Hand-over after the visit to the rescue-equipment supplier. They sell to fire-engine builders, who stow the equipment on their trucks. They want a tracked, radio-controlled robot with a water cannon, to go where a crew can't. Volume is 100 a year.

**Water.** The fire engine pumps the water and shuts it off. The robot trails two DN80 hoses at 12 bar and must throw 80 L/s, from a solid jet to fog. Their figure for the recoil is 3,600 N. At full flow it has to stand by itself on level ground. They want to aim at least 80° to either side and, in every direction, from 45° to 80° of elevation, and lower where that is safe.

**Driving.** It must pull 2,800 N of hose, reach 1.3 m/s, climb a 30° slope and wade through 300 mm of water. A charge should last 2.5 hours at their mean draw of 1,350 W. Their chargers are 48 V.

**On the truck.** The bay takes 1,650 mm of length, 1,000 mm of width and 1,650 mm of height. The tail lift limits the robot to 350 kg.

**At the fire.** The driver sees only what the robot shows him: the way ahead, where the jet is aimed, and a view that he can raise by at least 350 mm to look over debris. He also wants gas and temperature readings. The robot works close to flames and must protect itself from their heat. An emergency stop on the machine has to cut the tracks and the cannon's movements.

**Money.** They expect to pay about €45,000, so material and labour should stay under €25,000. We are a fabrication and machine shop. Tooling money covers a few simple rubber moulds and cutting dies, nothing bigger, and two fitters do the assembly.

# The design

**A jet that pushes harder than the robot weighs**

At 350 kg the robot weighs 3,430 N and the recoil is 3,600 N. The barrel's axis ends up 888 mm above the ground. The last road wheels stand 521 mm behind the middle, and I estimate the centre of mass at 21 mm behind it. A level jet tips the robot with 3,600 × 0.89 = 3,200 N·m, while its weight holds 3,430 × 0.500 = 1,715 N·m. Ballast would have to bring it to about 650 kg. A lower barrel would have to lie at 0.48 m, which is level with the deck. So I limit the elevation instead.

At 30° the recoil tips with 2,770 N·m. Its downward part now helps, and weight and jet together hold 2,970 N·m, so with the jet ahead it would stand. Sideways the base is only 420 mm from the middle to the track's edge. At 30° the robot would fall over (2,770 against 2,470 N·m), and at 40° it stands (2,450 against 2,760). With these stop rings, a limit that rose from 32° ahead to 40° abeam would be software only, and a fault in it could topple the robot. So the hard stop stands at 40° all round and a switch trips at 42°, which costs the low jet ahead.

**Bringing 80 L/s up to the barrel**

Two inlets meet in a mitred fork and feed one 88.9 mm stainless pipe above the deck. In the heavier pipe of the cannon, with its 77.9 mm bore, the water runs at 16.8 m/s. Four-inch pipe would lose less pressure. Its wider elbows would lift the barrel by some 57 mm but also set it 52 mm further towards the jet, which together takes only about 39 of the 310 N·m of tipping margin at 40° abeam. Weight decides against it: each of the five quarter bends would be about 1.2 kg heavier, on a robot that is already over its limit.

The pipe is sawn, mitred and TIG-welded to bought elbows. Two saddles and a gusset under the riser's elbow lead the recoil into a 15 mm foot. Eight M10 bolts hold that foot to the hull's crossbars.

A single loop brings the barrel back into line with the pan axis, so the recoil's line crosses both axes. With the barrel 100 mm to one side, the recoil would twist the pan with 268 N·m at 42°, and its drive peaks at 48.

**One swivel, used twice**

The cost aim decides that pan and tilt share spigot, housing, cap, worm and wheel; only the stop rings and motors differ. Each swivel has two 75 mm angular-contact bearings, back to back, which act 96 mm apart. In the tilt swivel the recoil loads the nearer one with 3,600 × 189 / 96 = 7.1 kN, and water pressure adds 5.3 kN along the axis. Their static rating is 28 kN.

Spur gears would need a brake. A single-start worm with a 4.4° lead locks itself. At 46:1 and an efficiency of 0.28, the 2.4 N·m pan motor gives 31 N·m and the 6 N·m tilt motor 77. Tilt needs about 35 N·m: an estimated 11 kg halfway out, and 2 kg of water at the tip. Pan has only friction to overcome on level ground. Hand knobs on the worms serve when power fails.

Barrel, nozzle and baffle are turned from aluminium. Crossed vanes take out the swirl. An actuator slides the outer sleeve 25 mm to change from jet to fog.

**Drives in a narrow hull**

The hull is 442 mm wide inside. The motor is 232 mm long, and two of them on one sprocket axis would need 464 mm even without gearboxes. So the 1.5 kW motors lie lengthwise on right-angle 20:1 reducers.

The ten-tooth sprocket on a 60 mm pitch has a working radius of 95.5 mm. Pulling 2,800 N takes 1,400 × 0.0955 = 134 N·m a side. The drive gives 86 N·m continuously and 215 at its peak, and the reducer is rated at 250. The 40 mm shaft sees about 3,150 N of track pull, 61 mm outside its outer bearing, which is 31 MPa in bending. That 6208 bearing carries 6.4 kN.

**Seven sprung wheels a side**

Rigid wheels would cost less, but on rubble the robot would rest on a few of them. Each wheel here has a trailing arm with a coil spring over a bought damper. It can rise about 45 mm, and 30 mm at the end stations, where rubber stops limit it and keep the last wheel clear of the sprocket.

Arms are laser-cut S355 with welded, turned bosses. Wheel axles are turned C45. Wheels are turned 6061, with tyres from a simple mould. Return rollers are acetal and run without bearings. The track is a bought endless belt. The idler's slide goes back 30 mm to let it on.

**A hull that wades**

The hull is laser-cut, bent and welded steel: 4 mm sides and a 3 mm belly. In an aluminium hull the belly alone, at 4 mm, would save about 11 kg, but steel is cheaper to buy and to weld watertight, so I drew steel. To reach 350 kg the whole hull must be aluminium, at a cost to be worked out. Doublers behind the sides spread the load of the suspension studs. The hoses are strapped to two tow lugs on the tail, so that their pull stays off the inlets. Deck, hatch and skirts are aluminium sheet to save mass.

The isolator, charge socket and stop button sit on the tail's upper slope, about 408 mm up. The final drives lie mostly under water when wading, so they have double-lip seals, O-rings and bonded washers.

**Seeing, cooling and wiring**

An 80 mm tube slides in a 100 mm tube and lifts a dome camera by 420 mm on a self-locking screw. Two more cameras look ahead and along the barrel. A spray head above the cannon spreads water over the robot.

A 48 V, 90 Ah battery feeds everything. The power loom to the tail follows the right wall and most signal cables the left. One conduit loops up to the turning part, and cables on the barrel wear heat-resistant sleeves.

**Assembly and service**

1. Weld the hull.
2. Fit studs, drives and suspension, then lay on and tension the tracks.
3. Fit power tray, battery, control tray and mast.
4. Close deck and hatch, then fit pipework and cover.
5. Build up the cannon, and screw on the skirts last.

The battery lifts straight out through the front hatch once the control tray and two straps are off. The idler's clamp bolts are reached through holes in the idler.

**Check against the brief**

- **80 L/s at 12 bar:** missed on paper, and to be tested. The nozzle's 1,630 mm² gap passes 80 L/s with 12 bar at the nozzle, and the bends and the two 68 mm spigots take their share before that. A smaller baffle must widen the gap, by as much as the measured losses ask.
- **Jet to fog:** to be tested.
- **Standing at full flow:** to be tested. On paper a level hull stands from 40° in every direction. At 40° and 350 kg it needs ground friction of 0.48 not to slide. With the jet ahead the brakes must hold 2,760 / 2 × 0.0955 = 132 N·m a side. Their rating has yet to be set, and the hull's lean on its springs abeam worked out. Near that limit the tail squats. If the last pair of wheels took all of weight and jet, each would carry (3,430 + 2,310) / 2 = 2,870 N, which their axles and arms have yet to prove.
- **Aim:** met for 80° each way and 45° to 80° of elevation, since the switches trip at 90° each way and at 42° and 90° of elevation. Missed for lower jets ahead. They need a tilt stop that follows the pan, which isn't in the model yet, unless the buyer agrees to do without them.
- **Pull of 2,800 N:** missed for long pulls, grip to be tested. The drives give it for short pulls only, since 134 N·m lies above their continuous 86, and at 350 kg the grip needs friction of 0.82. The motors must grow to 3 kW each, whose 86 × 3 / 1.5 = 172 N·m leaves 38 for rolling losses, with drivers, main fuse and wiring to match and the peak still held at 215. Whether they go in past the hull's crossbar must be checked, since the present ones clear it by 7 mm.
- **Speed:** met, 3,000 rpm / 20 × 0.6 m = 90 m/min, or 1.5 m/s against 1.3.
- **30° slope:** to be tested. At 368 kg it takes 86 N·m a side before rolling losses, against 86 continuous and 215 at the peak, so long climbs are the doubt until the larger motors are in.
- **Wading:** to be tested.
- **2.5 hours:** met on paper when new. 13 cells × 3.6 V × 90 Ah = 4,210 Wh, and 4,210 / 1,350 W = 3.1 h. Aged to 80% the battery gives just under 2.5 h, and less in the cold, so the buyer must say at what age and temperature the 2.5 hours are due. With 70 Ah it would give 2.43 h when new. The 90 Ah weigh about 4 kg more but need no larger case: 234 common 5 Ah cells in two layers of 9 × 13, at 22 mm each, take 198 × 286 mm and 140 mm of height, and the case under the control tray measures 250 × 300 × 200 mm.
- **48 V chargers:** open. The buyer must confirm that they end at the 54.6 V of 13 lithium cells.
- **Size:** met. Length is 1,482 mm with the idlers fully forward, width 889 mm, and height 1,490 mm over the aerials, in a bay of 1,650 × 1,000 × 1,650 mm.
- **350 kg:** missed. The pieces add up to an estimated 368 kg. With about 15 kg more for the larger motors, pro rata, the new hull must save 33. Its 80 kg of steel would come to about 37 in aluminium a third thicker, which saves 43, but whether such walls hold the suspension studs must be checked.
- **Raised view:** met, 420 mm against 350.
- **Views ahead and along the jet, radio control:** cameras and radios fitted, picture and range to be tested.
- **Gas and temperature:** sensor fitted, readings to be tested.
- **Heat:** to be tested.
- **Emergency stop:** to be tested. As wired, it cuts the tracks, pan, tilt, nozzle and mast.
- **Cost:** not costed. Material and labour, with the larger motors and the new hull, must be priced against the €25,000 before release. Tooling stays at simple rubber moulds and gasket dies. The shared swivel, flat laser-cut parts and bought drives and tracks serve it; an aluminium hull doesn't.

The smaller baffle, the larger motors, the aluminium hull and the tilt stop that follows the pan aren't in the model that follows. The weight holds up its release for safety, the baffle, motors and tilt stop because you would get less than you asked for.

design.py (build123d, millimetres) builds the pieces and their assembly, and ends with product, the parts list, where each made piece names the folder of its shop programs. Its other words: bodies: what moves as one, the first standing still; joins: how the copies of a body hold; joints: a tree, each at 0 in the pose drawn; stops: copies that meet at the end of a range; loops: pins that close a linkage; couples: gears, screws, belts and cables; rolls: how it runs on the floor; springs: their two ends; order: each copy with the way it comes from, and how far; show: about six seconds of the product at work; along: threaded on before the wire is fixed; yearly: how many are made in a year; spec: the ratings, loads, sizes and flows of such a product; drives: what moves each axis; tools: tool points with their payload; harnesses: wires and cables with their ends, holds and runs, cut to length. Part 1 of 4:

FILE: design.py
"""Tracked firefighting robot with an 80 L/s water monitor. X points to the rear, Y to its right, Z up."""
from contextlib import contextmanager
from math import acos, asin, atan2, cos, degrees, dist, hypot, pi, radians, sin, sqrt, tan

from build123d import *


LEFT, RIGHT = SIDES = (-1, 1)
PITCH = {3: 0.5, 4: 0.7, 5: 0.8, 6: 1, 8: 1.25, 10: 1.5, 12: 1.75, 16: 2, 20: 2.5}
CLEAR = {3: 3.4, 4: 4.5, 5: 5.5, 6: 6.6, 8: 9, 10: 11, 12: 13}
FLATS = {3: 5.5, 4: 7, 5: 8, 6: 10, 8: 13, 10: 16, 12: 18, 16: 24}
PRESS = 0.02  # interference of a bearing seat
SQUEEZED = 4.8  # on the diameter: a 3 mm O-ring, squeezed by a fifth
G3, G3_PITCH = 87.9, 2.309  # ISO 228 pipe threads
G12, G12_PITCH = 21, 1.814


def both(half):
    return -half, half


def grid(xs, ys):
    return [(x, y) for x in xs for y in ys]


def polar(radius, angle):
    return radius * cos(radians(angle)), radius * sin(radians(angle))


def swung(point, angle):
    return polar(hypot(*point), degrees(atan2(point[1], point[0])) + angle)


def summed(*points):
    return tuple(map(sum, zip(*points)))


def circle_of(count, diameter, start=0):
    return [polar(diameter / 2, start + 360 * k / count) for k in range(count)]


# Hull and deck
HULL_Y, WALL, BELLY = 225, 4, 3
INNER_Y = HULL_Y - WALL
DOUBLER_T, LEDGE_T, BRACE_X, STAY_X = 8, 6, -565, 165
DECK_Z, DECK_L, DECK_W, DECK_T, GASKET_T, FRAME_T = 480, 1280, 470, 4, 2, 10
FRAME_Z = DECK_Z - DECK_T - GASKET_T - FRAME_T
NOSE_X, TAIL_X, KEEL_Z = -630, 705, 115
HULL_SIDE = [(NOSE_X, FRAME_Z), (NOSE_X, 218, 12), (-560, KEEL_Z, 12), (640, KEEL_Z, 12), (TAIL_X, 200, 12), (TAIL_X, 355, 12), (-NOSE_X, FRAME_Z)]
BELLY_LINE = [(-625, FRAME_Z), (-625, 220), (-557, 120), (637, 120), (700, 202), (700, 353), (624, FRAME_Z)]  # leaves a land for the fillet welds
FLOOR_Z = BELLY_LINE[2][1] + BELLY
OPENING_L, OPENING_W, CROSS_X, CROSS_W = 1200, 384, (-50, 190), 44
SCREW_Y = 204
DECK_SCREWS = grid((-575, -450, -325, 412, 513, 590), (-SCREW_Y, SCREW_Y)) + grid((-616, 616), (-155, 0, 155))
COVER_SCREW_X, COVER_SCREW_Y, COVER_FRONT_SCREW = (-235, -160, -140, 50, 230, 315), (-110, 0, 110), -270
COVER_SCREWS, FLANGE_SCREWS = grid(COVER_SCREW_X, (-SCREW_Y, SCREW_Y)), grid((COVER_FRONT_SCREW,), COVER_SCREW_Y)
SEAM_X, SEAM, BAR_W = -257, 0.5, 50  # the hatch meets the deck under the cover's front flange
BAR_SCREWS = grid((2 * SEAM_X - COVER_FRONT_SCREW,), COVER_SCREW_Y)
GASKET_SCREWS, FOAM = DECK_SCREWS + COVER_SCREWS + FLANGE_SCREWS + BAR_SCREWS, 1.5  # foam is half as thick again as its gap
PEDESTAL_SCREWS = grid(CROSS_X, (-100, -65, 65, 100))
RAIL, RAIL_Y, RAIL_X = 10, 175, (-520, 20)
ROD_Y, ROD_Z, ROD_X = 193, 420, (-480, 540)  # lacing rods for the looms
LACING_ROD = (ROD_X[1] - ROD_X[0], INNER_Y - ROD_Y, 8)  # length, leg, diameter
TOW_Y, TOW_Z = 204, 275
SWITCH_Y = {"isolator": 70, "stop": -130, "charge": -30}

# Cover over the feed pipe
COVER_T, COVER_R, COVER_X, COVER_Y = 1.5, 2, (-252, 330), 180
COVER_WALL, COVER_RISE, COVER_SIDE, COVER_FRONT, COVER_FLANGE = 48, 90, 45, 30, 30
COVER_Z = DECK_Z + COVER_WALL + COVER_RISE
COVER_TOP_X = COVER_X[0] + COVER_RISE / tan(radians(COVER_FRONT))
COVER_TOP_Y = COVER_Y - COVER_RISE / tan(radians(COVER_SIDE))
CONDUIT_X, COVER_SLOT, STRIP_X = -172, 102, 17
STRIP_SCREWS = grid((90, 305), both(62))

# Running gear
TRACK_Y, TRACK_W, TRACK_PITCH, BELT, LUG, HORN = 345, 150, 60, 16, 14, 18
WHEEL_D, WHEEL_W, TYRE_W, TYRE_T = 120, 100, 24, 6
WHEEL_Y, WHEEL_Z = TRACK_Y - WHEEL_W / 2, LUG + BELT + WHEEL_D / 2
WHEEL_X = [-409 + 155 * k for k in range(7)]  # the seventh stands behind the skirt
IDLER, SPROCKET, END_D = (-607, 280), (588, 252), 175
TEETH, TIP_D, SPROCKET_T = 10, 222, 20  # the teeth reach right through the belt
ROLLER_X, ROLLER_D = (-272, 50, 446), 68
ARM_Y, ARM_T, ARM_AXLE, ARM_EYE, ARM_END_R = 242, 20, (92, -60), (56, 34), 17  # from the arm's pivot
HUB_Y, HUB_L, HUB_D, HUB_BORE, PIN_D, BUSH_FLANGE = 237, 40, 44, 30, 25, 7
PIVOTS = [(x - ARM_AXLE[0], WHEEL_Z - ARM_AXLE[1]) for x in WHEEL_X]
STRUT_Y, STRUT_L, STRUT_SEAT, STRUT_STROKE, STRUT_REBOUND, EYE_W, DAMPER_D, DAMPER_L = 270, 165, 26, 28, 5, 14, 28, 90
STRUT_LEANS = [20] + [34] * 6  # the first stands clear of the idler's slide
END_STATIONS, END_SWING, BUFFER_D = (0, 6), 17.5, 28  # here a stop keeps the last wheel 13 from the sprocket
# Outside, wire, active coils, free length: 47 N/mm, and 87 at the ends, which also hold the track's 450 N of tension
COILS = {"Spring": (43, 6.5, 8, 119.5), "End spring": (45, 7.5, 7, 122)}
SPRING_L = STRUT_L - 2 * STRUT_SEAT
PAD_T, PAD_X, SLIDE_T, SLIDE_END, SLIDE_H, JACK_T, AXLE_FLATS = 20, (-5, 82), 20, 55, 124, 12, (9, 23)
IDLER_AHEAD, IDLER_BACK, IDLER_HOLES, SLIDE_SCREWS = 10, 30, (38, 104), grid((17,), both(46))
SLIDE_SLOT, JACK_X = IDLER_AHEAD + IDLER_BACK + CLEAR[12], PAD_X[0] - IDLER_BACK
SLIDE_SLOTS = [(x + (IDLER_AHEAD - IDLER_BACK) / 2, y) for x, y in SLIDE_SCREWS]
WHEEL_BEARINGS = {6204: (20, 47, 14), 6205: (25, 52, 15)}  # bore, outside, width
AXLE_WASHERS = {16: (28, 17, 2.5), 20: (34, 21, 3)}  # ISO 7092, to bear on the inner ring only: outside, bore, thickness
POST_STUD, PIVOT_STUD = 21 + DOUBLER_T, 26 + DOUBLER_T
HOUSING_SCREWS, HUB_SCREWS, SHIM_T = circle_of(6, 116, 30), circle_of(6, 76), 2.5
SHIM_D, BONDED_T, SEAL_SLEEVE_Z = 130, 1, (68, 82)
MOTOR_Y, MOTOR_X, MOTOR_SCREWS, TRACK_RATIO = 140, -95, circle_of(4, 130, 45), 20

# Skirts: corners from the middle of the top edge
SKIRT_Y, SKIRT_T, SKIRT_TOP, SKIRT_LEAN = 440, 3, (8, 336), 2.2
SKIRT_END, SKIRT_LOBE, SKIRT_WAIST, SKIRT_R = 743, (562, -227), (205, -171), 60
SKIRT_CREASE, SKIRT_FOLD, SKIRT_RIM = -147, 10, 12
SKIRT_POSTS, SKIRT_POST_D = grid(both(390), (-108,)) + grid(both(160), (-35,)), 30  # their screws are painted over
SKIRT_RAIL = (1220, 20)

# Waterway: 3 inch pipe, schedule 10S up to the pedestal and 40S where it bears the recoil
PIPE_D, PIPE_WALL, ELBOW_R, PIPE_Z = 88.9, 3, 76, 570
HEAVY_WALL = 5.5
PIPE_BORE, HEAVY_BORE = PIPE_D - 2 * PIPE_WALL, PIPE_D - 2 * HEAVY_WALL
FORK_X, FORK_ANGLE, STEM_L, BRANCH_L = 480, 38, 80, 148
DRAIN_X, DRAIN_DIP = 365, 20
PAN_X, PAN_Z, LOOP_RISE, ELEVATION = -25, 696, 6, 45
PAN_RANGE, ELEVATION_RANGE = 92, (40, 92)  # between the hard stops; the switches trip 2 degrees before them
FOOT_T, SADDLE_T, SADDLE_X = 15, 10, (75, CROSS_X[1])

# Swivel, the same for pan and tilt; z = 0 is the housing's face toward the spigot's weld
SWIVEL_D, SWIVEL_H, SPIGOT_END, CAP_END = 122, 82, -24, 100
# Two angular-contact bearings, back to back, act 96 apart: at full recoil and 12 bar 7.1 kN across and 5.3 along, on a static rating of 28
SPIGOT_D, SPIGOT_BORE, RACE_D, RACE_W, RACE_Z, WAIST_D = 75, 68, 105, 16, (6, 60), 99
CAP_BORE, CAP_LIP, SEAL_D, SEAL_Z = SPIGOT_D + 0.3, 80, SPIGOT_D + SQUEEZED, 85.1
MODULE, WHEEL_TEETH, WORM_D, WORM_Z, WORM_L = 2, 46, 26, 41, 36
LEAD_ANGLE = degrees(asin(MODULE / WORM_D))
WORM_LEAD = pi * MODULE / cos(radians(LEAD_ANGLE))
GEAR_D = MODULE * WHEEL_TEETH / cos(radians(LEAD_ANGLE))
WORM_Y = (GEAR_D + WORM_D) / 2
GEAR_W, GEAR_RIM, HOB_R, BACKLASH = 12, GEAR_D + 2.5 * MODULE, 16, 0.1  # good for 100 N m in wear and 170 in strength
BOSS_X, BOSS_Y, BOSS_SCREW, WORM_BORE, WORM_SHOULDER = 48, 81, 34, 32, 33
SENSOR_R, SENSOR_Y, EAR_H, EAR_THREAD, STOP_RING_Z, STOP_RING_D = 71, 14, 32, 10, (-16, -8), 128
RING_SEAT, RING_FLAT, LUG_W, DOWEL_D, DOWEL_Z = 96, 44.2, 22, 10, (-15, 17)
NIPPLE_ANGLE, NIPPLE_Z = -140, (27, 55)
CAP_SCREWS = [polar((RACE_D + SWIVEL_D) / 4, 270 + 28 * k) for k in range(-4, 5)]  # none stands under the elbow
LEG_L, LEG_Z = CAP_END - SPIGOT_END, PAN_Z + CAP_END + ELBOW_R
TILT_X, TILT_Z = PAN_X - polar(2 * ELBOW_R, LOOP_RISE)[0], LEG_Z + polar(2 * ELBOW_R, LOOP_RISE)[1]
SPRAY_Y, PORT_R, PORT_L = 138, 40, 96
TIE_X, TIE_SLOTS = 32, range(83, 196, 14)

# Nozzle; z runs along the barrel from the tilt axis
BARREL_Z, BUMPER_Z, NOZZLE_TIP, SLEEVE_STROKE = (92, 288), 398, 469, 25
SPIDER_T = 12
SPIDER_Z = BARREL_Z[1] + SPIDER_T
CAMERA_FLAT, CAMERA_SCREWS, CAMERA_UP = 47, grid((-10,), (127, 141)), 32
ACTUATOR_FLAT, ACTUATOR_SCREWS, ACTUATOR_Y, POST_Z = 45, grid((-17.5, 17.5), (252,)), 78, 385

# Monitor box
BOX_AT, BOX_L, BOX_W, BOX_H, BOX_WALL = (70, 20, 862), 180, 144, 64, 5
LID_SCREWS, BOX_SCREWS = grid((-81, 81), (-63, 63)), grid((-40, 40), (-25, 25))
GLAND_Z, TRUNK_GLAND = 46, (0, -36)
SMALL_GLANDS = {"pan switches": (270, -50), "pan motor": (270, -15), "tilt motor": (0, 0), "tilt switches": (0, 32), "barrel camera": (90, 50), "nozzle": (90, 18), "valve": (90, -15)}
MONITOR_BOARD, MAIN_BOARD, BOARD_T, BOARD_EDGE, SPACER_H = (140, 96), (190, 140), 1.6, 5, 8

# Mast; z = 0 is the top of its bridge
MAST_AT, MAST_D, MAST_WALL, MAST_TOP = (405, -120, 380), 100, 4, 555
SLIDER_D, SLIDER_WALL, SLIDER_TOP, HEAD_D, HEAD_FLANGE, HEAD_H = 80, 3, 668, 114, 134, 228
FOOT_H, PISTON_H, NUT_Z, MAST_STROKE = 30, 45, 165, 420
BUSH_Z = FOOT_H + PISTON_H + MAST_STROKE
KEY_SCREW_Z, MAST_FOOT_SCREWS, HEAD_SCREWS = (90, 260, 430), circle_of(4, 118, 45), circle_of(6, 124)
LEDGE_L, BRIDGE_T, BRIDGE_SCREWS = 180, 6, grid((-76, 76), (-176, 176))
LIFT_SCREWS, RETAINER_SCREWS, CORD_HOLE = grid((-18, 18), (78,)), circle_of(3, 37), (-26, 0)

# Deck fittings
LAMP_X, LAMP_Y, LAMP_Z, LAMP_D, LAMP_L, LAMP_T = -594, 145, 533, 90, 52, 4
EYE_X, EYE_Z, EYE_D, EYE_L, EYE_FOOT_X = -623, 554, 66, 122, -555
DECK_GLANDS = [(-462, -120), (-425, 0), (-462, 120)]
AERIAL_X, AERIAL_Y = 510, 155
BULKHEADS = {"Data aerial": (AERIAL_X, -AERIAL_Y), "Video aerial": (AERIAL_X, AERIAL_Y), "Gas sensor": (423, 150)}
DECK_TRUNK, DECK_VENT = (-110, -70), (-110, -125)  # under the cover

# Battery and trays
BATTERY_X, BATTERY, MAT_T, CUSHION_T, STRAP_T, STRAP_X = -415, (250, 300, 200), 5, 10, 4, (-500, -365)
STRAP_Z = FLOOR_Z + MAT_T + BATTERY[2] + CUSHION_T + STRAP_T
MOUNTS, MOUNT_H, TRAY_T = grid(STRAP_X, (-135, 135)), 15, 4
CONTROL_Z, POWER_Z = STRAP_Z + MOUNT_H + TRAY_T, FLOOR_Z + RAIL + TRAY_T
POWER_SCREWS = grid((-255, 5), (-RAIL_Y, RAIL_Y))
BOARD_AT, POLES, POLE_Z = (-388, -52), grid((108,), (120, -50)), 178
# Bought units on the trays: length, width, height, places
POWER_UNITS = {"Motor driver": (130, 90, 45, [(-70, -110), (-70, 110)]), "Contactor": (60, 56, 60, [(-190, 0)]),
               "Fuse holder": (70, 34, 24, [(-210, 120)]), "Negative bar": (112, 26, 24, [(-70, 0)]), "Fuse block": (60, 44, 30, [(-210, -110)])}
CONTROL_UNITS = {"Converter": (74, 74, 32, [(-345, 68)]), "Data radio": (80, 56, 24, [(-540, -70)]), "Video transmitter": (80, 84, 28, [(-538, 78)])}
STUDS = {"Motor driver": grid((-50,), both(22)) + grid((50,), (-26, 0, 26)), "Contactor": grid(both(16), (0,)), "Fuse holder": grid(both(22), (0,)),
         "Negative bar": grid(range(-44, 45, 22), (0,)), "Fuse block": [(18, 0), *grid((-18,), both(11))]}
# Their sockets: the plug, and the face's angle (None: on top), the place along it and the height
PORTS = {"Motor driver": [("JST XH 4", None, 0, 0), ("M12 8", 0, -13, 20)], "Contactor": [("JST XH 2", 180, 0, 30)],
         "Converter": [("XT30", 0, -15, 16)], "Data radio": [("JST XH 4", 90, 0, 12), ("SMA", 270, 20, 12)], "Video transmitter": [("JST XH 5", 0, -20, 14), ("SMA", 0, 26, 14)]}


# ---------------------------------------------------------------- sketches and features
UP, DOWN = (Align.CENTER, Align.CENTER, Align.MIN), (Align.CENTER, Align.CENTER, Align.MAX)
CUT = Mode.SUBTRACT


def at(point, z_dir, x_dir=None):
    return (Plane(point, x_dir, z_dir) if x_dir else Plane(point, z_dir=z_dir)).location


def lift(z):
    return Pos(0, 0, z)


def radial(radius, angle, z):
    return at((*polar(radius, angle), z), (*polar(1, angle), 0))


def outline(corners, plane=Plane.XY, ease=fillet):
    """Sketch through corners (x, y) or (x, y, radius)."""
    if sum(a[0] * b[1] - a[1] * b[0] for a, b in zip(corners, corners[1:] + corners[:1])) < 0:
        corners = corners[::-1]
    with BuildSketch(plane) as sketch:
        Polygon(*[c[:2] for c in corners], align=None)
        for corner in corners:
            if corner[2:]:
                ease(sketch.vertices().sort_by_distance((*corner[:2], 0))[0], corner[2])
    return sketch.sketch


def half_section(*corners):
    """Sketch to revolve about Z, through (diameter, z) or (diameter, z, chamfer)."""
    return outline([(d / 2, *rest) for d, *rest in corners], Plane.XZ, chamfer)


def ring_section(inside, outside, z0, z1):
    return half_section((inside, z0), (outside, z0), (outside, z1), (inside, z1))


def ring_groove(d, floor, z):
    """Corners of a groove for a 3 mm O-ring."""
    return (d, z - 2.1), (floor, z - 2.1), (floor, z + 2.1), (d, z + 2.1)


def bent_section(line, t, r, plane):
    """Sketch of bent sheet that lies to the left of a line, with the inner radius r."""
    ways = [(Vector(b) - Vector(a)).normalized() for a, b in zip(line, line[1:])]
    near, far = [], []
    for point, a, b in zip(line, ways[:1] + ways, ways + ways[-1:]):
        across = Vector(point) + Vector(-a.Y - b.Y, a.X + b.X) * (t / (1 + a.dot(b)))
        radii = ((), ()) if a is b else ((r + t,), (r,)) if a.cross(b).Z > 0 else ((r,), (r + t,))
        near.append((*point, *radii[0]))
        far.append((across.X, across.Y, *radii[1]))
    return outline(near + far[::-1], plane)


def block(xs, ys, zs, mode=Mode.ADD):
    with Locations((sum(xs) / 2, sum(ys) / 2, sum(zs) / 2)):
        Box(abs(xs[1] - xs[0]), abs(ys[1] - ys[0]), abs(zs[1] - zs[0]), mode=mode)


def on(z, points):
    return [(x, y, z) for x, y in points]


def under(z, points):
    return [at((x, y, z), (0, 0, -1)) for x, y in points]


def bosses(places, d, height):
    with Locations(*places):
        Cylinder(d / 2, height, align=UP)


def holes(places, d, depth):
    with Locations(*places):
        Cylinder(d / 2, depth, align=DOWN, mode=CUT)


def blind_threads(places, d, depth):
    """Tapped holes, drilled three pitches deeper."""
    core, floor = d - PITCH[d], -depth - 3 * PITCH[d]
    with BuildPart(mode=Mode.PRIVATE) as tool:
        revolve(half_section((0, 0), (d, 0), (d, -depth), (core, -depth), (core, floor), (0, floor - 0.3 * core)))
    with Locations(*places):
        add(tool.part, mode=CUT)


def drilled(places, d, depth):
    """Holes that end in the drill's point."""
    with BuildPart(mode=Mode.PRIVATE) as tool:
        revolve(half_section((0, 0), (d, 0), (d, -depth), (0, -depth - 0.3 * d)))
    with Locations(*places):
        add(tool.part, mode=CUT)


def keyseat(radius, width, length, z, tight=PRESS):
    """Sketch of a key's P9 seat on its floor, on the +X side of a shaft."""
    with BuildSketch(Plane.YZ.offset(radius)) as sketch:
        with Locations((0, z)):
            SlotOverall(length, width - tight, rotation=90)
    return sketch.sketch


def flange(edge, span, angle, corners, t, r):
    """Bends sheet down along the X axis of the plane edge, over span, and adds the panel beyond. Gives the panel's plane."""
    hinge = Axis(edge.from_local_coords((0, 0, -r - t if angle > 0 else r)), edge.x_dir * (-1 if angle > 0 else 1))
    revolve(outline([(span[0], 0), (span[1], 0), (span[1], -t), (span[0], -t)], Plane(edge.origin, edge.x_dir, -edge.y_dir)), hinge, abs(angle))
    turn = Axis((0, 0, 0), hinge.direction)
    panel = Plane(hinge.position + (edge.origin - hinge.position).rotate(turn, abs(angle)), edge.x_dir, edge.z_dir.rotate(turn, abs(angle)))
    extrude(outline([(span[0], 0), (span[1], 0), *corners], panel), -t)
    return panel


def further(panel, length):
    return Plane(panel.from_local_coords((0, length, 0)), panel.x_dir, panel.z_dir)


def turned(*corners):
    with BuildPart() as piece:
        revolve(half_section(*corners))
    return piece.part


def tube(outside, inside, length):
    with BuildPart() as piece:
        revolve(ring_section(inside, outside, 0, length))
    return piece.part


def rectangle(xs, ys, r, plane=Plane.XY):
    return outline([(xs[0], ys[0], r), (xs[1], ys[0], r), (xs[1], ys[1], r), (xs[0], ys[1], r)], plane)


# ---------------------------------------------------------------- places worked out from the sizes
def roller_z(x):
    slope = (SPROCKET[1] - IDLER[1]) / (SPROCKET[0] - IDLER[0])
    return IDLER[1] + slope * (x - IDLER[0]) + (END_D - ROLLER_D) / 2 * hypot(1, slope)


def anchor(lean):
    """The strut's upper eye, from the arm's pivot."""
    return summed(ARM_EYE, polar(STRUT_L, 90 + lean))


def arm_angle(lean, stroke):
    """How far the arm has risen when its strut is this much shorter."""
    a, b = hypot(*ARM_EYE), hypot(*anchor(lean))
    rest, closed = (degrees(acos((a * a + b * b - length ** 2) / (2 * a * b))) for length in (STRUT_L, STRUT_L - stroke))
    return rest - closed


def tail_place(y):
    """On the outside of the tail's upper slope."""
    (x0, z0), (x1, z1) = BELLY_LINE[-2:]
    return at(((x0 + x1) / 2, y, (z0 + z1) / 2), (z1 - z0, 0, x0 - x1), (0, 1, 0))


def box_gland(wall, along):
    """On the outside of the monitor box's wall that faces this angle."""
    return Rot(0, 0, wall) * at(((BOX_W if wall % 180 else BOX_L) / 2, along, GLAND_Z), (1, 0, 0), (0, 1, 0))


def board_holes(size):
    """In the corners, and midway along a long board."""
    return grid((*both(size[0] / 2 - BOARD_EDGE), *[0] * (size[0] > 150)), both(size[1] / 2 - BOARD_EDGE))


def unit_screws(length, width, x=0, y=0):
    return [(x + s * (length / 2 + 7), y + s * (width / 2 - 8)) for s in SIDES]


def limit_bolts(low, high):
    """Where lugs and their bolts stand on a stop ring whose housing turns from low to high."""
    beside = degrees(asin((LUG_W + DOWEL_D) / 2 / SENSOR_R))
    return [polar(SENSOR_R, 180 + angle) for angle in (low - beside, high + beside)]


ROLLERS = [(x, roller_z(x)) for x in ROLLER_X]
ANCHORS = [summed(pivot, anchor(lean)) for pivot, lean in zip(PIVOTS, STRUT_LEANS)]
BUFFER_AT = swung((hypot(*ARM_AXLE), ARM_END_R + BUFFER_D / 2), degrees(atan2(*ARM_AXLE[::-1])) + END_SWING)
BUFFERS = [summed(PIVOTS[k], BUFFER_AT) for k in END_STATIONS]
POSTS = [summed(SKIRT_TOP, swung(post, -SKIRT_LEAN)) for post in SKIRT_POSTS]
CREASE_X = SKIRT_END + (SKIRT_LOBE[0] - SKIRT_END) * SKIRT_CREASE / SKIRT_LOBE[1]
TILT_RANGE = [e - ELEVATION for e in ELEVATION_RANGE]
PAN_BOLTS, TILT_BOLTS = limit_bolts(*both(PAN_RANGE)), limit_bolts(-TILT_RANGE[1], -TILT_RANGE[0])
LAMP_SCREWS, EYE_SCREWS = grid((26,), both(11)), grid(both(18), both(22))
HATCH_NUTS = [(LAMP_X + LAMP_L + x, s * LAMP_Y + y) for s in SIDES for x, y in LAMP_SCREWS] + [(EYE_FOOT_X + x, y) for x, y in EYE_SCREWS]


# ---------------------------------------------------------------- hull
def make_hull_side():
    with BuildPart() as side:
        extrude(outline(HULL_SIDE), WALL)
        holes(on(WALL, PIVOTS), 16.2, WALL)
        holes(on(WALL, ANCHORS + ROLLERS + BUFFERS + POSTS), 12.2, WALL)
        with Locations((*SPROCKET, WALL)):
            holes([(0, 0)], 90.4, WALL)
            holes(HOUSING_SCREWS, CLEAR[8], WALL)
    return side.part


def doubler_sketch(studs, z, edge):
    """Welded inside the hull's side, a doubler spreads the studs' bending along the wall."""
    xs = [x for x, _ in studs]
    with BuildSketch() as sketch:
        add(rectangle((min(xs) - edge, max(xs) + edge), (z - edge, z + edge), 4))
        for x, high in studs:
            if abs(high - z) > edge / 4:
                add(rectangle((x - edge, x + edge), (high - edge, high + edge), 4))
    return sketch.sketch


def make_pivot_doubler():
    with BuildPart() as rail:
        extrude(doubler_sketch(PIVOTS + BUFFERS, PIVOTS[0][1], 20), DOUBLER_T)
        holes(on(DOUBLER_T, PIVOTS), 17, DOUBLER_T)
        holes(on(DOUBLER_T, BUFFERS), CLEAR[12], DOUBLER_T)
    return rail.part


def make_post_doubler():
    """Behind each skirt post a leg runs down to the pivots' doubler."""
    z = ANCHORS[-1][1]
    with BuildPart() as rail:
        extrude(doubler_sketch(ANCHORS + ROLLERS, z, 15), DOUBLER_T)
        for x, _ in POSTS:
            extrude(rectangle((x - 18, x + 18), (PIVOTS[0][1] + 22, z), 4), DOUBLER_T)
        holes(on(DOUBLER_T, ANCHORS + ROLLERS + POSTS), CLEAR[12], DOUBLER_T)
    return rail.part


def make_hull_belly():
    with BuildPart() as belly:
        extrude(bent_section(BELLY_LINE, BELLY, 4, Plane.XZ), INNER_Y, both=True)
        for name, d, span in (("isolator", 52, 35), ("charge", 30, 23)):
            with Locations(tail_place(SWITCH_Y[name])):
                holes([(0, 0)], d, BELLY)
                holes(grid(both(span), (0,)), CLEAR[5], BELLY)
        holes([tail_place(SWITCH_Y["stop"])], 22.4, BELLY)  # IEC 60947 22 mm panel hole
    return belly.part


def rim_sketch():
    """The hull's rim with its two crossbars."""
    edges = [-OPENING_L / 2, *[x + s * CROSS_W / 2 for x in CROSS_X for s in SIDES], OPENING_L / 2]
    with BuildSketch() as sketch:
        RectangleRounded(-2 * NOSE_X, 2 * HULL_Y, 2)
        for bay in zip(edges[::2], edges[1::2]):
            add(rectangle(bay, both(OPENING_W / 2), 10), mode=CUT)
    return sketch.sketch


def make_top_frame():
    with BuildPart() as frame:
        extrude(rim_sketch(), FRAME_T)
        holes(on(FRAME_T, DECK_SCREWS + COVER_SCREWS), 6, FRAME_T)
        holes(on(FRAME_T, PEDESTAL_SCREWS), 10, FRAME_T)
    return frame.part


def make_deck_gasket():
    """Closed-cell EPDM foam. Each screw clamps through a steel ring that lies in it."""
    t = FOAM * GASKET_T
    with BuildPart() as gasket:
        extrude(rim_sketch(), t)
        block((SEAM_X - BAR_W / 2, SEAM_X + BAR_W / 2), both(SCREW_Y), (0, t))
        holes(on(t, GASKET_SCREWS), 12.2, t)
        holes(on(t, PEDESTAL_SCREWS), 20.2, t)
    return gasket.part


def make_hatch_bar():
    """Carries the seam of hatch and deck."""
    with BuildPart() as bar:
        block((SEAM_X - BAR_W / 2, SEAM_X + BAR_W / 2), both(OPENING_W / 2 - 0.6), (0, FRAME_T))
        holes(on(FRAME_T, FLANGE_SCREWS + BAR_SCREWS), 6, FRAME_T)
    return bar.part


def make_bar_rest():
    with BuildPart() as rest:
        extrude(rectangle(both(20), (OPENING_W / 2 - 5 - INNER_Y, 0), 2), -WALL)
    return rest.part


def make_rod_stay():
    with BuildPart() as stay:
        Box(30, 5, LACING_ROD[1] - LACING_ROD[2] / 2, align=UP)
    return stay.part


def make_crossmember():
    with BuildPart() as member:
        with BuildSketch():
            RectangleRounded(30, 30, 4)
            RectangleRounded(25, 25, 1.5, mode=CUT)
        extrude(amount=2 * INNER_Y)
        holes([at((0, -15, INNER_Y + y), (0, -1, 0)) for x, y in PEDESTAL_SCREWS if x < 0], 13, 2.5)  # room for the pedestal bolts' tips
    return member.part


def make_floor_rail():
    with BuildPart() as rail:
        block(RAIL_X, both(10), (0, RAIL))
        holes([(x, 0, RAIL) for x in (*STRAP_X, *sorted({x for x, _ in POWER_SCREWS}))], 6, RAIL)
    return rail.part


def make_floor_rib():
    with BuildPart() as rib:
        Box(6, BATTERY[1] - 20, 20, align=UP)
    return rib.part


def make_ledge():
    with BuildPart() as ledge:
        extrude(bent_section([(-55, 0), (0, 0), (0, -35)][::-1], LEDGE_T, LEDGE_T, Plane.YZ), LEDGE_L / 2, both=True)
        holes([(x, y - INNER_Y, 0) for x, y in BRIDGE_SCREWS if y > 0], 6, LEDGE_T)
    return ledge.part


def make_lacing_rod():
    length, leg, d = LACING_ROD
    with BuildPart() as rod:
        with BuildLine():
            FilletPolyline((-length / 2, leg), (-length / 2, 0), (length / 2, 0), (length / 2, leg), radius=1.5 * d)
        with BuildSketch(Plane((-length / 2, leg, 0), z_dir=(0, -1, 0))):
            Circle(d / 2)
        sweep()
    return rod.part


def make_tow_lug():
    with BuildPart() as lug:
        extrude(outline([(0, -45), (48, -22, 18), (48, 22, 18), (0, 45)]), 8)
        holes([(24, 0, 8)], 22, 8)
    return lug.part


def make_deck():
    with BuildPart() as deck:
        extrude(outline([(SEAM_X, -DECK_W / 2), (DECK_L / 2, -DECK_W / 2, 4), (DECK_L / 2, DECK_W / 2, 4), (SEAM_X, DECK_W / 2)]), -DECK_T)
        holes([p for p in GASKET_SCREWS if p[0] > SEAM_X], CLEAR[6], DECK_T)
        holes(PEDESTAL_SCREWS, CLEAR[10], DECK_T)
        holes([MAST_AT[:2]], MAST_D + 8, DECK_T)
        holes(BULKHEADS.values(), 16.4, DECK_T)
        holes([DECK_TRUNK], 16, DECK_T)
        holes([DECK_VENT], 12, DECK_T)
    return deck.part


def make_hatch():
    """The front of the deck. Control tray and battery lift straight out through it; the fuses lie just behind the battery."""
    with BuildPart() as hatch:
        extrude(outline([(SEAM_X - SEAM, -DECK_W / 2), (-DECK_L / 2, -DECK_W / 2, 4), (-DECK_L / 2, DECK_W / 2, 4), (SEAM_X - SEAM, DECK_W / 2)]), -DECK_T)
        holes([p for p in GASKET_SCREWS if p[0] < SEAM_X], CLEAR[6], DECK_T)
        holes(DECK_GLANDS, 12, DECK_T)
        holes(HATCH_NUTS, 6.4, DECK_T)  # for M5 self-clinching nuts
    return hatch.part


def make_cover():
    # One blank. Its hips and corners are welded and ground; they are drawn as open seams
    t, r, gap = COVER_T, COVER_R, 1.7

    def back(angle):
        return (r + t) * tan(radians(angle / 2))

    def skirt_down(edge, slope, top, foot):
        run = COVER_RISE / sin(radians(slope)) - back(slope) - back(90 - slope)
        wall = COVER_WALL - back(90 - slope) - r - t
        panel = flange(edge, top, slope, [(foot[1], run), (foot[0], run)], t, r)
        panel = flange(further(panel, run), foot, 90 - slope, [(foot[1], wall), (foot[0], wall)], t, r)
        flange(further(panel, wall), foot, -90, [(foot[1], COVER_FLANGE, 4), (foot[0], COVER_FLANGE, 4)], t, r)

    x0, y0 = COVER_TOP_X + back(COVER_FRONT), COVER_TOP_Y - back(COVER_SIDE)
    with BuildPart() as cover:
        extrude(outline([(x0, 1 - y0), (x0 + 1, -y0), (COVER_X[1], -y0), (COVER_X[1], y0), (x0 + 1, y0), (x0, y0 - 1)]), -t)
        for s in SIDES:
            skirt_down(Plane((0, s * y0, 0), (s, 0, 0), (0, 0, 1)), COVER_SIDE, sorted((s * (x0 + 1), s * COVER_X[1])), sorted((s * (COVER_X[0] + gap), s * COVER_X[1])))
        skirt_down(Plane((x0, 0, 0), (0, 1, 0), (0, 0, 1)), COVER_FRONT, both(y0 - 1), both(COVER_Y - gap))
        with BuildSketch():
            SlotCenterPoint((COVER_X[1], 0), (PAN_X, 0), COVER_SLOT)  # open to the rear, so that the cover draws off forward past the riser
        extrude(amount=-t, mode=CUT)
        holes(on(DECK_Z + t - COVER_Z, COVER_SCREWS + FLANGE_SCREWS), 7.5, t)
        holes([Pos(0, 0, -COVER_Z) * CONDUIT_PLACE], 20.5, t)
        holes(STRIP_SCREWS, 6.4, t)  # for M5 self-clinching nuts
    return cover.part


CONDUIT_PLACE = Pos(CONDUIT_X, 0, COVER_Z - (COVER_TOP_X - CONDUIT_X) * tan(radians(COVER_FRONT))) * Rot(0, -COVER_FRONT, 0)


def make_cover_cheek():
    """Closes the cover's rear end beside the pipe."""
    inset, top = COVER_T + 0.1, COVER_Z - DECK_Z
    shift = inset * tan(radians(COVER_SIDE / 2))
    with BuildPart() as cheek:
        extrude(outline([(COVER_SLOT / 2, 1), (COVER_Y - inset, 1), (COVER_Y - inset, COVER_WALL - shift, 3), (COVER_TOP_Y - shift, top - inset, 3), (COVER_SLOT / 2, top - inset)]), COVER_T)
    return cheek.part


def make_cover_strip():
    # Closes the cover's slot behind the riser
    with BuildPart() as strip:
        extrude(rectangle((STRIP_X, COVER_X[1]), both(STRIP_SCREWS[1][1] + 10), 4), COVER_T)
        holes([(STRIP_X, 0, COVER_T)], COVER_SLOT, COVER_T)
        holes(on(COVER_T, STRIP_SCREWS), CLEAR[5], COVER_T)
    return strip.part


def make_skirt():
    lower = [(s * x, SKIRT_CREASE - y, r) for s in (1, -1) for x, y, r in [(*SKIRT_LOBE, SKIRT_R), (*SKIRT_WAIST, 300)][::s]]
    with BuildPart() as skirt:
        extrude(outline([(-CREASE_X, SKIRT_CREASE), (CREASE_X, SKIRT_CREASE), (SKIRT_END, 0, SKIRT_R), (-SKIRT_END, 0, SKIRT_R)]), -SKIRT_T)
        flange(Plane((0, SKIRT_CREASE, 0), (-1, 0, 0), (0, 0, 1)), both(CREASE_X), SKIRT_FOLD, lower, SKIRT_T, 4)
        holes(SKIRT_POSTS, CLEAR[8], SKIRT_T)
    return skirt.part


def make_skirt_rim():
    end = Vector(SKIRT_END, 0) + (Vector(CREASE_X, SKIRT_CREASE) - Vector(SKIRT_END, 0)) * 0.98
    with BuildPart() as rim:
        extrude(bent_section([(end.X, end.Y), (SKIRT_END, 0), (-SKIRT_END, 0), (-end.X, end.Y)], SKIRT_T, SKIRT_R - SKIRT_T, Plane.XY), -SKIRT_RIM)
    return rim.part


def make_skirt_rail():
    # Stiffens the skirt from behind, along its crease
    with BuildPart() as rail:
        block(both(SKIRT_RAIL[0] / 2), (0, SKIRT_RAIL[1]), (-SKIRT_RIM, 0))
    return rail.part


def make_skirt_post():
    length = SKIRT_Y - SKIRT_T - HULL_Y
    with BuildPart() as post:
        Cylinder(SKIRT_POST_D / 2, length, align=UP)
        blind_threads(under(0, [(0, 0)]), 12, 26)
        blind_threads([(0, 0, length)], 8, 16)
    return post.part


# ---------------------------------------------------------------- suspension
WALL_STUD = [(0, -POST_STUD), (12, -POST_STUD, 1.2), (12, 0)]
PIVOT_END = HUB_Y + HUB_L + BUSH_FLANGE + 0.2 - HULL_Y
BUFFER_Z = (ARM_Y - HULL_Y - 2, ARM_Y + ARM_T - HULL_Y + 2)


def make_strut_post():
    length = ARM_Y + ARM_T - HULL_Y
    with BuildPart() as post:
        revolve(half_section(*WALL_STUD, (24, 0, 0.5), (24, 10), (18, 30), (18, length, 0.5), (0, length)))
        blind_threads([(0, 0, length)], 8, 16)
    return post.part


def make_stop_stud():
    z0, z1 = BUFFER_Z
    return turned(*WALL_STUD, (24, 0, 0.5), (24, z0), (20, z0), (20, z1), (23, z1), (23, z1 + 3, 2), (0, z1 + 3))


def make_arm_pivot():
    collar, d = HUB_Y - BUSH_FLANGE - HULL_Y, PIN_D - 0.08  # 0.055 of play is left when pressing has closed the bushes
    with BuildPart() as pivot:
        revolve(half_section((0, -PIVOT_STUD), (16, -PIVOT_STUD, 1.4), (16, 0), (39, 0, 0.5), (39, collar, 0.5), (d, collar, 0.8), (d, PIVOT_END, 1), (0, PIVOT_END)))
        blind_threads([(0, 0, PIVOT_END)], 8, 16)
    return pivot.part


def make_arm_bush():
    """One in each end of the boss, with grease between them and an O-ring in each flange."""
    d, face = HUB_BORE + 0.03, -BUSH_FLANGE
    return turned((PIN_D, face + 4.2, 0.5), (PIN_D + 5, face + 4.2), (PIN_D + 5, face, 0.3), (39, face, 0.3), (39, 0), (d, 0), (d, 16, 0.6), (PIN_D, 16, 0.3))


def make_pivot_washer():
    return tube(39, CLEAR[8], 3)


def make_arm_boss():
    """Bored after it is welded to the arm."""
    with BuildPart() as boss:
        revolve(half_section((HUB_BORE, 0, 0.5), (HUB_D, 0, 1), (HUB_D, HUB_L, 1), (HUB_BORE, HUB_L, 0.5)))
        holes([radial(HUB_D / 2, 0, HUB_L / 2)], 6, 8)
    return boss.part


def make_wheel_arm():
    """Its end passes the next arm's boss by 9."""
    root = HUB_D / 2 - 3
    with BuildPart() as arm:
        with BuildSketch() as sketch:
            for end, r in ((ARM_AXLE, ARM_END_R), (ARM_EYE, 13)):
                way, spread = degrees(atan2(end[1], end[0])), degrees(acos((root - r) / hypot(*end)))
                add(outline([summed(c, polar(size, way + s * spread)) for c, size, s in (((0, 0), root, -1), (end, r, -1), (end, r, 1), ((0, 0), root, 1))]))
                with Locations(end):
                    Circle(r)
            fillet(sketch.vertices().sort_by_distance((35, 0, 0))[0], 12)
            Circle(HUB_D / 2 + 0.1, mode=CUT)
        extrude(amount=ARM_T)
        for centre, d in ((ARM_AXLE, 16), (ARM_EYE, 8)):
            holes([(*centre, ARM_T)], d, ARM_T)
    return arm.part


def stub_axle(y, d, relief, collar_d, flats, bearing):
    """Screws into a plate whose face lies at y, and has the same thread for the wheel's nut."""
    collar, thread, bore = WHEEL_Y + 2 - y, ARM_T - 1, WHEEL_BEARINGS[bearing][0]
    end, seat = collar + WHEEL_W - 6, bore - 0.01
    with BuildPart() as axle:
        revolve(half_section((0, -thread), (d, -thread, 1.4), (d, -3), (relief, -3), (relief, 0), (collar_d, 0, 0.5), (collar_d, collar - 5, 0.5), (bore + 6, collar - 5), (bore + 6, collar, 0.5),
                             (seat, collar), (seat, end, 0.8), (relief, end), (relief, end + 3), (d, end + 3), (d, end + d + 11, 1.4), (0, end + d + 11)))
        for s in SIDES:
            block(both(collar_d / 2), (s * flats / 2, s * collar_d), AXLE_FLATS, CUT)
    return axle.part


def make_wheel_axle():
    return stub_axle(ARM_Y + ARM_T, 16, 13.2, 27.5, 24, 6204)


def make_idler_axle():
    """Takes both runs' pull, 4,300 N at the drive's peak."""
    return stub_axle(HULL_Y + PAD_T + SLIDE_T, 20, 16.6, 44, 36, 6205)


def twin_wheel(d, core, hole, circle, bearing):
    """Two discs that straddle the track's horns, with a bearing seat in each."""
    bore, outside, width = WHEEL_BEARINGS[bearing]
    w, seat, deep = WHEEL_W, outside - PRESS, width + 2
    steps = [(seat, deep), (outside - 8, deep), (outside - 8, deep + 1), (bore + 8, deep + 1)]
    with BuildPart() as wheel:
        revolve(half_section((seat, 0, 0.8), (d, 0, 1), (d, TYRE_W), (core, TYRE_W), (core, w - TYRE_W), (d, w - TYRE_W), (d, w, 1), (seat, w, 0.8),
                             *[(across, w - z) for across, z in steps], *steps[::-1]))
        holes(on(w, circle_of(6, circle)), hole, w)
    return wheel.part


def make_road_wheel():
    return twin_wheel(WHEEL_D - 2 * TYRE_T, 36, 18, 78, 6204)


def make_idler():
    """A socket reaches the slide's clamp bolts through its holes."""
    return twin_wheel(END_D, 60, *IDLER_HOLES, 6205)


def make_tyre():
    """Vulcanised onto the rim."""
    rim = WHEEL_D - 2 * TYRE_T
    return turned((rim - 2, 0), (WHEEL_D, 0, 1.5), (WHEEL_D, TYRE_W, 1.5), (rim, TYRE_W), (rim, 1))


def spacer(bearing):
    bore, _, width = WHEEL_BEARINGS[bearing]
    length = WHEEL_W - 2 * (width + 2)
    return turned((bore + 0.3, 0, 0.3), (bore + 6, 0, 0.3), (bore + 6, length, 0.3), (bore + 0.3, length, 0.3))


def make_bearing_spacer():
    return spacer(6204)


def make_idler_spacer():
    return spacer(6205)


def make_spring_nut():
    """Winds the spring up on the damper's body, with a hook spanner."""
    z0 = STRUT_SEAT - 10
    with BuildPart() as nut:
        revolve(half_section((DAMPER_D, z0), (44.5, z0, 1), (44.5, STRUT_SEAT, 0.5), (DAMPER_D, STRUT_SEAT)))
        holes([radial(22.25, angle, z0 + 5) for angle in (0, 180)], 4, 9)
    return nut.part


def make_buffer():
    """Stretched over the stop stud's head."""
    return tube(BUFFER_D, 19.8, BUFFER_Z[1] - BUFFER_Z[0])


def coil(name):
    # The room that the coil takes as fitted
    outside, wire, *_ = COILS[name]
    return tube(outside, outside - 2 * wire, SPRING_L)


def make_spring():
    return coil("Spring")


def make_end_spring():
    return coil("End spring")


def make_idler_pad():
    with BuildPart() as pad:
        extrude(rectangle(PAD_X, both(SLIDE_H / 2), 5), PAD_T)
        extrude(rectangle((PAD_X[0] + 20, PAD_X[1] - 20), both(26), 10), PAD_T, mode=CUT)
        holes(on(PAD_T, SLIDE_SCREWS), 12, PAD_T)
    return pad.part


def make_jack_block():
    """On the slide's front end. Its screw bears on the pad and draws the idler forward."""
    with BuildPart() as jack:
        extrude(rectangle((-10, SLIDE_T + 9), both(20), 3), JACK_T)
        holes([(0, 0, JACK_T)], 10, JACK_T)
    return jack.part


def make_idler_slide():
    with BuildPart() as slide:
        with BuildSketch():
            add(rectangle((JACK_X, SLIDE_END), both(SLIDE_H / 2), 12))
            with Locations(*SLIDE_SLOTS):
                SlotOverall(SLIDE_SLOT, CLEAR[12], mode=CUT)
            Circle(10, mode=CUT)
        extrude(amount=SLIDE_T)
    return slide.part


def make_roller_axle():
    collar = WHEEL_Y - HULL_Y - 0.3
    end = collar + WHEEL_W + 0.6
    with BuildPart() as axle:
        revolve(half_section(*WALL_STUD, (24, 0, 0.5), (24, 10), (21, 20), (21, collar, 0.5), (15.85, collar), (15.85, end, 0.8), (0, end)))
        blind_threads([(0, 0, end)], 8, 16)
    return axle.part


def make_return_roller():
    w, d = WHEEL_W, ROLLER_D
    return turned((16, 0, 0.5), (d, 0, 2), (d, TYRE_W), (28, TYRE_W), (28, w - TYRE_W), (d, w - TYRE_W), (d, w, 2), (16, w, 0.5))


# ---------------------------------------------------------------- final drive; z = 0 is the hull's outer face
def make_drive_housing():
    seat = 80 - PRESS  # two 6208 bearings and the seal
    with BuildPart() as housing:
        revolve(half_section((seat, -9, 0.8), (90, -9, 0.8), (90, SHIM_T), (139, SHIM_T, 0.5), (139, 13, 1), (96, 13), (96, 80, 1), (seat, 80, 1), (seat, 50), (71, 50), (71, 9), (seat, 9)))
        holes(on(13, HOUSING_SCREWS), CLEAR[8], 12)
    return housing.part


def make_housing_shim():
    """Its rim carries the flange's O-ring, outside the screws that pass the hull's side."""
    with BuildPart() as shim:
        revolve(ring_section(91, SHIM_D, 0, SHIM_T))
        holes(on(SHIM_T, HOUSING_SCREWS), CLEAR[8], SHIM_T)
    return shim.part


SHAFT_KEYS = [(12.5, 10, 50, -52), (15, 12, 45, 105)]  # DIN 6885: radius of the floor, width, length, middle


def make_drive_shaft():
    d = 40 + PRESS / 2
    with BuildPart() as shaft:
        revolve(half_section((0, -85), (34.98, -85, 1), (34.98, -15), (d, -15, 1), (d, -10.9), (37.5, -10.9), (37.5, -9), (d, -9), (d, 9), (48, 9, 0.5),
                             (48, 50, 0.5), (d, 50), (d, 67), (39.95, 68), (39.95, 134, 1), (0, 134)))
        for seat in SHAFT_KEYS:
            extrude(keyseat(*seat), 8, mode=CUT)
        blind_threads([(0, 0, 134)], 12, 28)
    return shaft.part


def make_seal_sleeve():
    """The shaft seal runs on it, and an O-ring in its bore stops the water that comes along the hub's keyway."""
    (z0, z1), recess = SEAL_SLEEVE_Z, 40 + SQUEEZED
    return turned((40, z0 + 4.2), (recess, z0 + 4.2), (recess, z0, 0.6), (52, z0, 1), (52, z1, 0.5), (40, z1, 0.5))


def make_sprocket_hub():
    z0 = SEAL_SLEEVE_Z[1]
    with BuildPart() as hub:
        revolve(half_section((40, z0, 0.8), (60, z0, 0.5), (60, 98), (94, 98, 1), (94, 110, 0.5), (56, 110), (56, 135, 1), (40, 135, 0.8)))
        block((0, 23.3), both(6), (z0, 135), CUT)
        holes(on(110, HUB_SCREWS), 8, 12)
    return hub.part


def make_hub_washer():
    return tube(52, CLEAR[12], 5)


def make_sprocket():
    root, tip = END_D / 2, TIP_D / 2
    with BuildPart() as sprocket:
        with BuildSketch():
            Circle(root)
            tooth = outline([(root - 3, -13), (root + BELT, -11.5, 10), (tip, -6, 4), (tip, 6, 4), (root + BELT, 11.5, 10), (root - 3, 13)])
            with PolarLocations(0, TEETH):
                add(tooth)
            with PolarLocations(65, TEETH):
                Circle(11, mode=CUT)
            Circle(28.15, mode=CUT)
        extrude(amount=SPROCKET_T)
        holes(on(SPROCKET_T, HUB_SCREWS), CLEAR[8], SPROCKET_T)
    return sprocket.part


# ---------------------------------------------------------------- pipework
def forked_pipe(length, left, right):
    """Runs along -X from the fork's centre, where it is mitred to neighbours that lie at these angles from it."""
    reach = PIPE_D * 2
    with BuildPart() as pipe:
        with BuildSketch(Plane.YZ):
            Circle(PIPE_D / 2)
            Circle(PIPE_BORE / 2, mode=CUT)
        extrude(amount=-length)
        a, b = polar(reach, 180 - left / 2), polar(reach, right / 2 - 180)
        extrude(outline([(0, 0), b, (reach, b[1]), (reach, a[1]), a]), PIPE_D, both=True, mode=CUT)
    return pipe.part


DRAIN_WAY = (0, *polar(1, -DRAIN_DIP))


def make_feed_pipe():
    with BuildPart() as pipe:
        revolve(ring_section(PIPE_BORE, PIPE_D, PAN_X + ELBOW_R, FORK_X - STEM_L))
        holes([radial(PIPE_D / 2, 0, DRAIN_X)], 22, 10)
    return pipe.part


def make_fork_stem():
    return forked_pipe(STEM_L, 180 - FORK_ANGLE, 180 - FORK_ANGLE)


def make_inlet_branch():
    return forked_pipe(BRANCH_L, 180 - FORK_ANGLE, 2 * FORK_ANGLE)


def make_riser():
    return tube(PIPE_D, HEAVY_BORE, PAN_Z + SPIGOT_END - PIPE_Z - ELBOW_R)


def make_loop_pipe():
    with BuildPart() as pipe:
        revolve(ring_section(HEAVY_BORE, PIPE_D, 0, LEG_L))
        holes([radial(PIPE_D / 2, 0, SPRAY_Y - ELBOW_R)], 22, 10)
    return pipe.part


def make_pipe_nipple():
    """Welding end to G3."""
    return turned((PIPE_BORE, 0), (PIPE_D, 0), (PIPE_D, 10), (98, 10, 0.5), (98, 16, 0.5), (84, 16), (84, 21), (G3, 21), (G3, 38, 1.6), (74, 38, 0.5), (74, 14))


def make_port_nipple():
    """Welding end to G1/2."""
    return turned((13, 0), (21.8, 0, 0.5), (21.8, PORT_L - 18), (G12, PORT_L - 17), (G12, PORT_L, 1.3), (13, PORT_L))


def make_pedestal_foot():
    with BuildPart() as foot:
        with BuildSketch():
            add(rectangle(CROSS_X, both(52), 6))
            with Locations(*grid(CROSS_X, (0,))):
                RectangleRounded(56, 236, 8)
        extrude(amount=FOOT_T)
        holes(on(FOOT_T, PEDESTAL_SCREWS), CLEAR[10], FOOT_T)
    return foot.part


def make_saddle():
    drop = PIPE_Z - DECK_Z - FOOT_T
    with BuildPart() as saddle:
        extrude(outline([(-46, -drop), (46, -drop), (46, -20, 2), (-46, -20, 2)]), SADDLE_T)
        holes([(0, 0, SADDLE_T)], PIPE_D + 0.2, SADDLE_T)
    return saddle.part


def make_elbow_gusset():
    """Takes the jet's recoil from the back of the riser's elbow; the origin is the centre of that bend."""
    floor = DECK_Z + FOOT_T - PIPE_Z - ELBOW_R
    with BuildPart() as gusset:
        extrude(outline([(-119, floor), (-4, floor), (-4, -56), (-119, -56, 2)]), SADDLE_T)
        holes([(0, 0, SADDLE_T)], 2 * ELBOW_R + PIPE_D + 0.2, SADDLE_T)
    return gusset.part


# ---------------------------------------------------------------- swivel
SPIGOT_KEY = (SPIGOT_D / 2 - 2, 4, 32, WORM_Z)

def make_spigot():
    d, clip = SPIGOT_D - 0.02, RACE_Z[1] + RACE_W
    with BuildPart() as spigot:
        revolve(half_section((HEAVY_BORE, SPIGOT_END), (PIPE_D, SPIGOT_END), (PIPE_D, -19), (99.5, -19, 0.5), (99.5, STOP_RING_Z[0]), (RING_SEAT, STOP_RING_Z[0]), (RING_SEAT, STOP_RING_Z[1], 0.5),
                             (88, STOP_RING_Z[1]), (88, RACE_Z[0], 1.5), (d, RACE_Z[0]), (d, clip), (72, clip), (72, clip + 2.65), (d, clip + 2.65), (d, 90), (73, 93),
                             (SPIGOT_BORE, 93, 0.5), (SPIGOT_BORE, -8)))
        extrude(keyseat(*SPIGOT_KEY), 4, mode=CUT)
        block((RING_FLAT, 50), both(25), STOP_RING_Z, CUT)
    return spigot.part


def make_swivel_cap():
    """Its bore and the O-ring's groove are finished after welding."""
    pilot, groove = RACE_D - 0.1, ring_groove(CAP_BORE, SEAL_D, SEAL_Z)
    with BuildPart() as cap:
        revolve(half_section((96, CAP_LIP - 2), (pilot, CAP_LIP - 2, 0.8), (pilot, SWIVEL_H), (SWIVEL_D, SWIVEL_H, 0.5), (SWIVEL_D, SWIVEL_H + 8, 0.5), (PIPE_D, SWIVEL_H + 8),
                             (PIPE_D, CAP_END), (HEAVY_BORE, CAP_END), (CAP_BORE, 94), *groove[::-1], (CAP_BORE, CAP_LIP), (96, CAP_LIP)))
        holes(on(SWIVEL_H + 8, CAP_SCREWS), CLEAR[5], 8)
    return cap.part


def swivel_outline(ear):
    """The housing from above: barrel and worm boss, with or without the ear for the switches."""
    with BuildSketch() as sketch:
        Circle(SWIVEL_D / 2)
        add(rectangle(both(BOSS_X), (10, BOSS_Y), 3))
        if ear:
            add(rectangle((-SENSOR_R - 10, -40), both(SENSOR_Y + 10), 8))
        fillet([v for v in sketch.vertices() if abs(hypot(v.X, v.Y) - SWIVEL_D / 2) < 0.01 and abs(v.Y) > 1], 11)
    return sketch.sketch


EAR_CLIP = at((-SENSOR_R - 10, 0, EAR_H - 5), (-1, 0, 0), (0, -1, 0))
SENSORS, NIPPLES = grid((-SENSOR_R,), both(SENSOR_Y)), [radial(SWIVEL_D / 2, NIPPLE_ANGLE, z) for z in NIPPLE_Z]
# The housing slides over the lower bearing; the upper one is pressed in from its own end.
HOUSING_BORE = [(RACE_D + 1.22, 0), (RACE_D + 0.02, 0.6), (RACE_D + 0.02, RACE_Z[0] + RACE_W), (WAIST_D, RACE_Z[0] + RACE_W), (WAIST_D, RACE_Z[1]),
                (RACE_D - PRESS, RACE_Z[1]), (RACE_D - PRESS, SWIVEL_H - 0.6), (RACE_D + 1.18, SWIVEL_H)]


def worm_end(side):
    return at((side * BOSS_X, WORM_Y, WORM_Z), (side, 0, 0), (0, 0, 1))


def make_swivel_housing():
    with BuildPart() as housing:
        extrude(swivel_outline(False), SWIVEL_H)
        extrude(swivel_outline(True), EAR_H)
        revolve(half_section((0, 0), *HOUSING_BORE, (0, SWIVEL_H)), mode=CUT)
        holes([worm_end(1)], WORM_BORE - PRESS, 2 * BOSS_X)
        blind_threads(on(SWIVEL_H, CAP_SCREWS), 5, 14)
        blind_threads([worm_end(s) * Pos(x, 0) for s in SIDES for x in both(BOSS_SCREW)], 5, 12)
        blind_threads([EAR_CLIP], 4, 8)
        holes(on(EAR_H, SENSORS), 8, EAR_H)
        drilled(under(0, SENSORS), CLEAR[8], EAR_H - EAR_THREAD)
        drilled(under(0, [(-SENSOR_R, 0)]), DOWEL_D - 0.2, DOWEL_Z[1] + 3)
        holes(under(0, [(-SENSOR_R, 0)]), DOWEL_D, DOWEL_Z[1])
        holes(NIPPLES, 6, 13)
    return housing.part


def throat(z):
    """The teeth wrap the worm: this far from the middle plane the hob cuts so much less deep."""
    return HOB_R - sqrt(HOB_R ** 2 - z ** 2)


def tooth_gap(z):
    """Involute gap beside the tooth on +X, this far from the middle plane."""
    pressure = atan2(tan(radians(20)), cos(radians(LEAD_ANGLE)))
    pitch, base = GEAR_D / 2, GEAR_D / 2 * cos(pressure)
    root, top = pitch - 1.25 * MODULE + throat(z), GEAR_RIM / 2 + 0.2
    radii = [root, (root + top) / 2, top]
    tooth = pi / 2 / WHEEL_TEETH + (2 * throat(z) * tan(pressure) - BACKLASH) / GEAR_D + tan(pressure) - pressure
    halves = [degrees(pi / WHEEL_TEETH - tooth + tan(acos(base / r)) - acos(base / r)) for r in radii]
    middle = 180 / WHEEL_TEETH + degrees(z * tan(radians(LEAD_ANGLE)) / pitch)
    with BuildSketch(Plane.XY.offset(WORM_Z + z)) as sketch:
        with BuildLine():
            rise, fall = ([polar(r, middle + s * h) for r, h in zip(radii, halves)] for s in SIDES)
            ThreePointArc(*rise)
            Line(rise[2], fall[2])
            ThreePointArc(*fall[::-1])
            Line(fall[0], rise[0])
        make_face()
    return sketch.sketch


GEAR_HUB = [(SPIGOT_D + 0.04, RACE_Z[0] + RACE_W, 0.5), (84, RACE_Z[0] + RACE_W, 0.5), (84, RACE_Z[1], 0.5), (SPIGOT_D + 0.04, RACE_Z[1], 0.5)]
GEAR_KEYWAY, THROAT_R = SPIGOT_D / 2 + 2.1, WORM_D / 2 - MODULE


def make_worm_wheel():
    with BuildPart() as gap:
        loft([tooth_gap(k * (GEAR_W / 2 + 0.1)) for k in (-1, 0, 1)])
    with BuildPart() as wheel:
        revolve(half_section(*GEAR_HUB))
        revolve(ring_section(GEAR_HUB[1][0], GEAR_RIM, WORM_Z - GEAR_W / 2, WORM_Z + GEAR_W / 2))
        with Locations((0, 0, WORM_Z)):
            Torus(WORM_Y, THROAT_R, mode=CUT)
        with PolarLocations(0, WHEEL_TEETH):
            add(gap.part, mode=CUT)
        block((0, GEAR_KEYWAY), both(2), (0, SWIVEL_H), CUT)
    return wheel.part


WORM_ROOT, WORM_TIP = WORM_D - 2.5 * MODULE, WORM_D + 2 * MODULE
WORM_GAP = WORM_LEAD / 2 - 2.5 * MODULE * tan(radians(20))
WORM_SEAT = 12 + PRESS / 2  # for 7201 B bearings, which take the stall thrust of 2.6 kN
WORM_BLANK = [(0, -78), (9.98, -78, 0.5), (9.98, -50), (WORM_SEAT, -50, 0.5), (WORM_SEAT, -WORM_SHOULDER), (17, -WORM_SHOULDER, 0.5), (17, -WORM_L / 2), (WORM_TIP, -WORM_L / 2, 1),
              (WORM_TIP, WORM_L / 2, 1), (17, WORM_L / 2), (17, WORM_SHOULDER, 0.5), (WORM_SEAT, WORM_SHOULDER), (WORM_SEAT, 52, 0.5), (0, 52)]
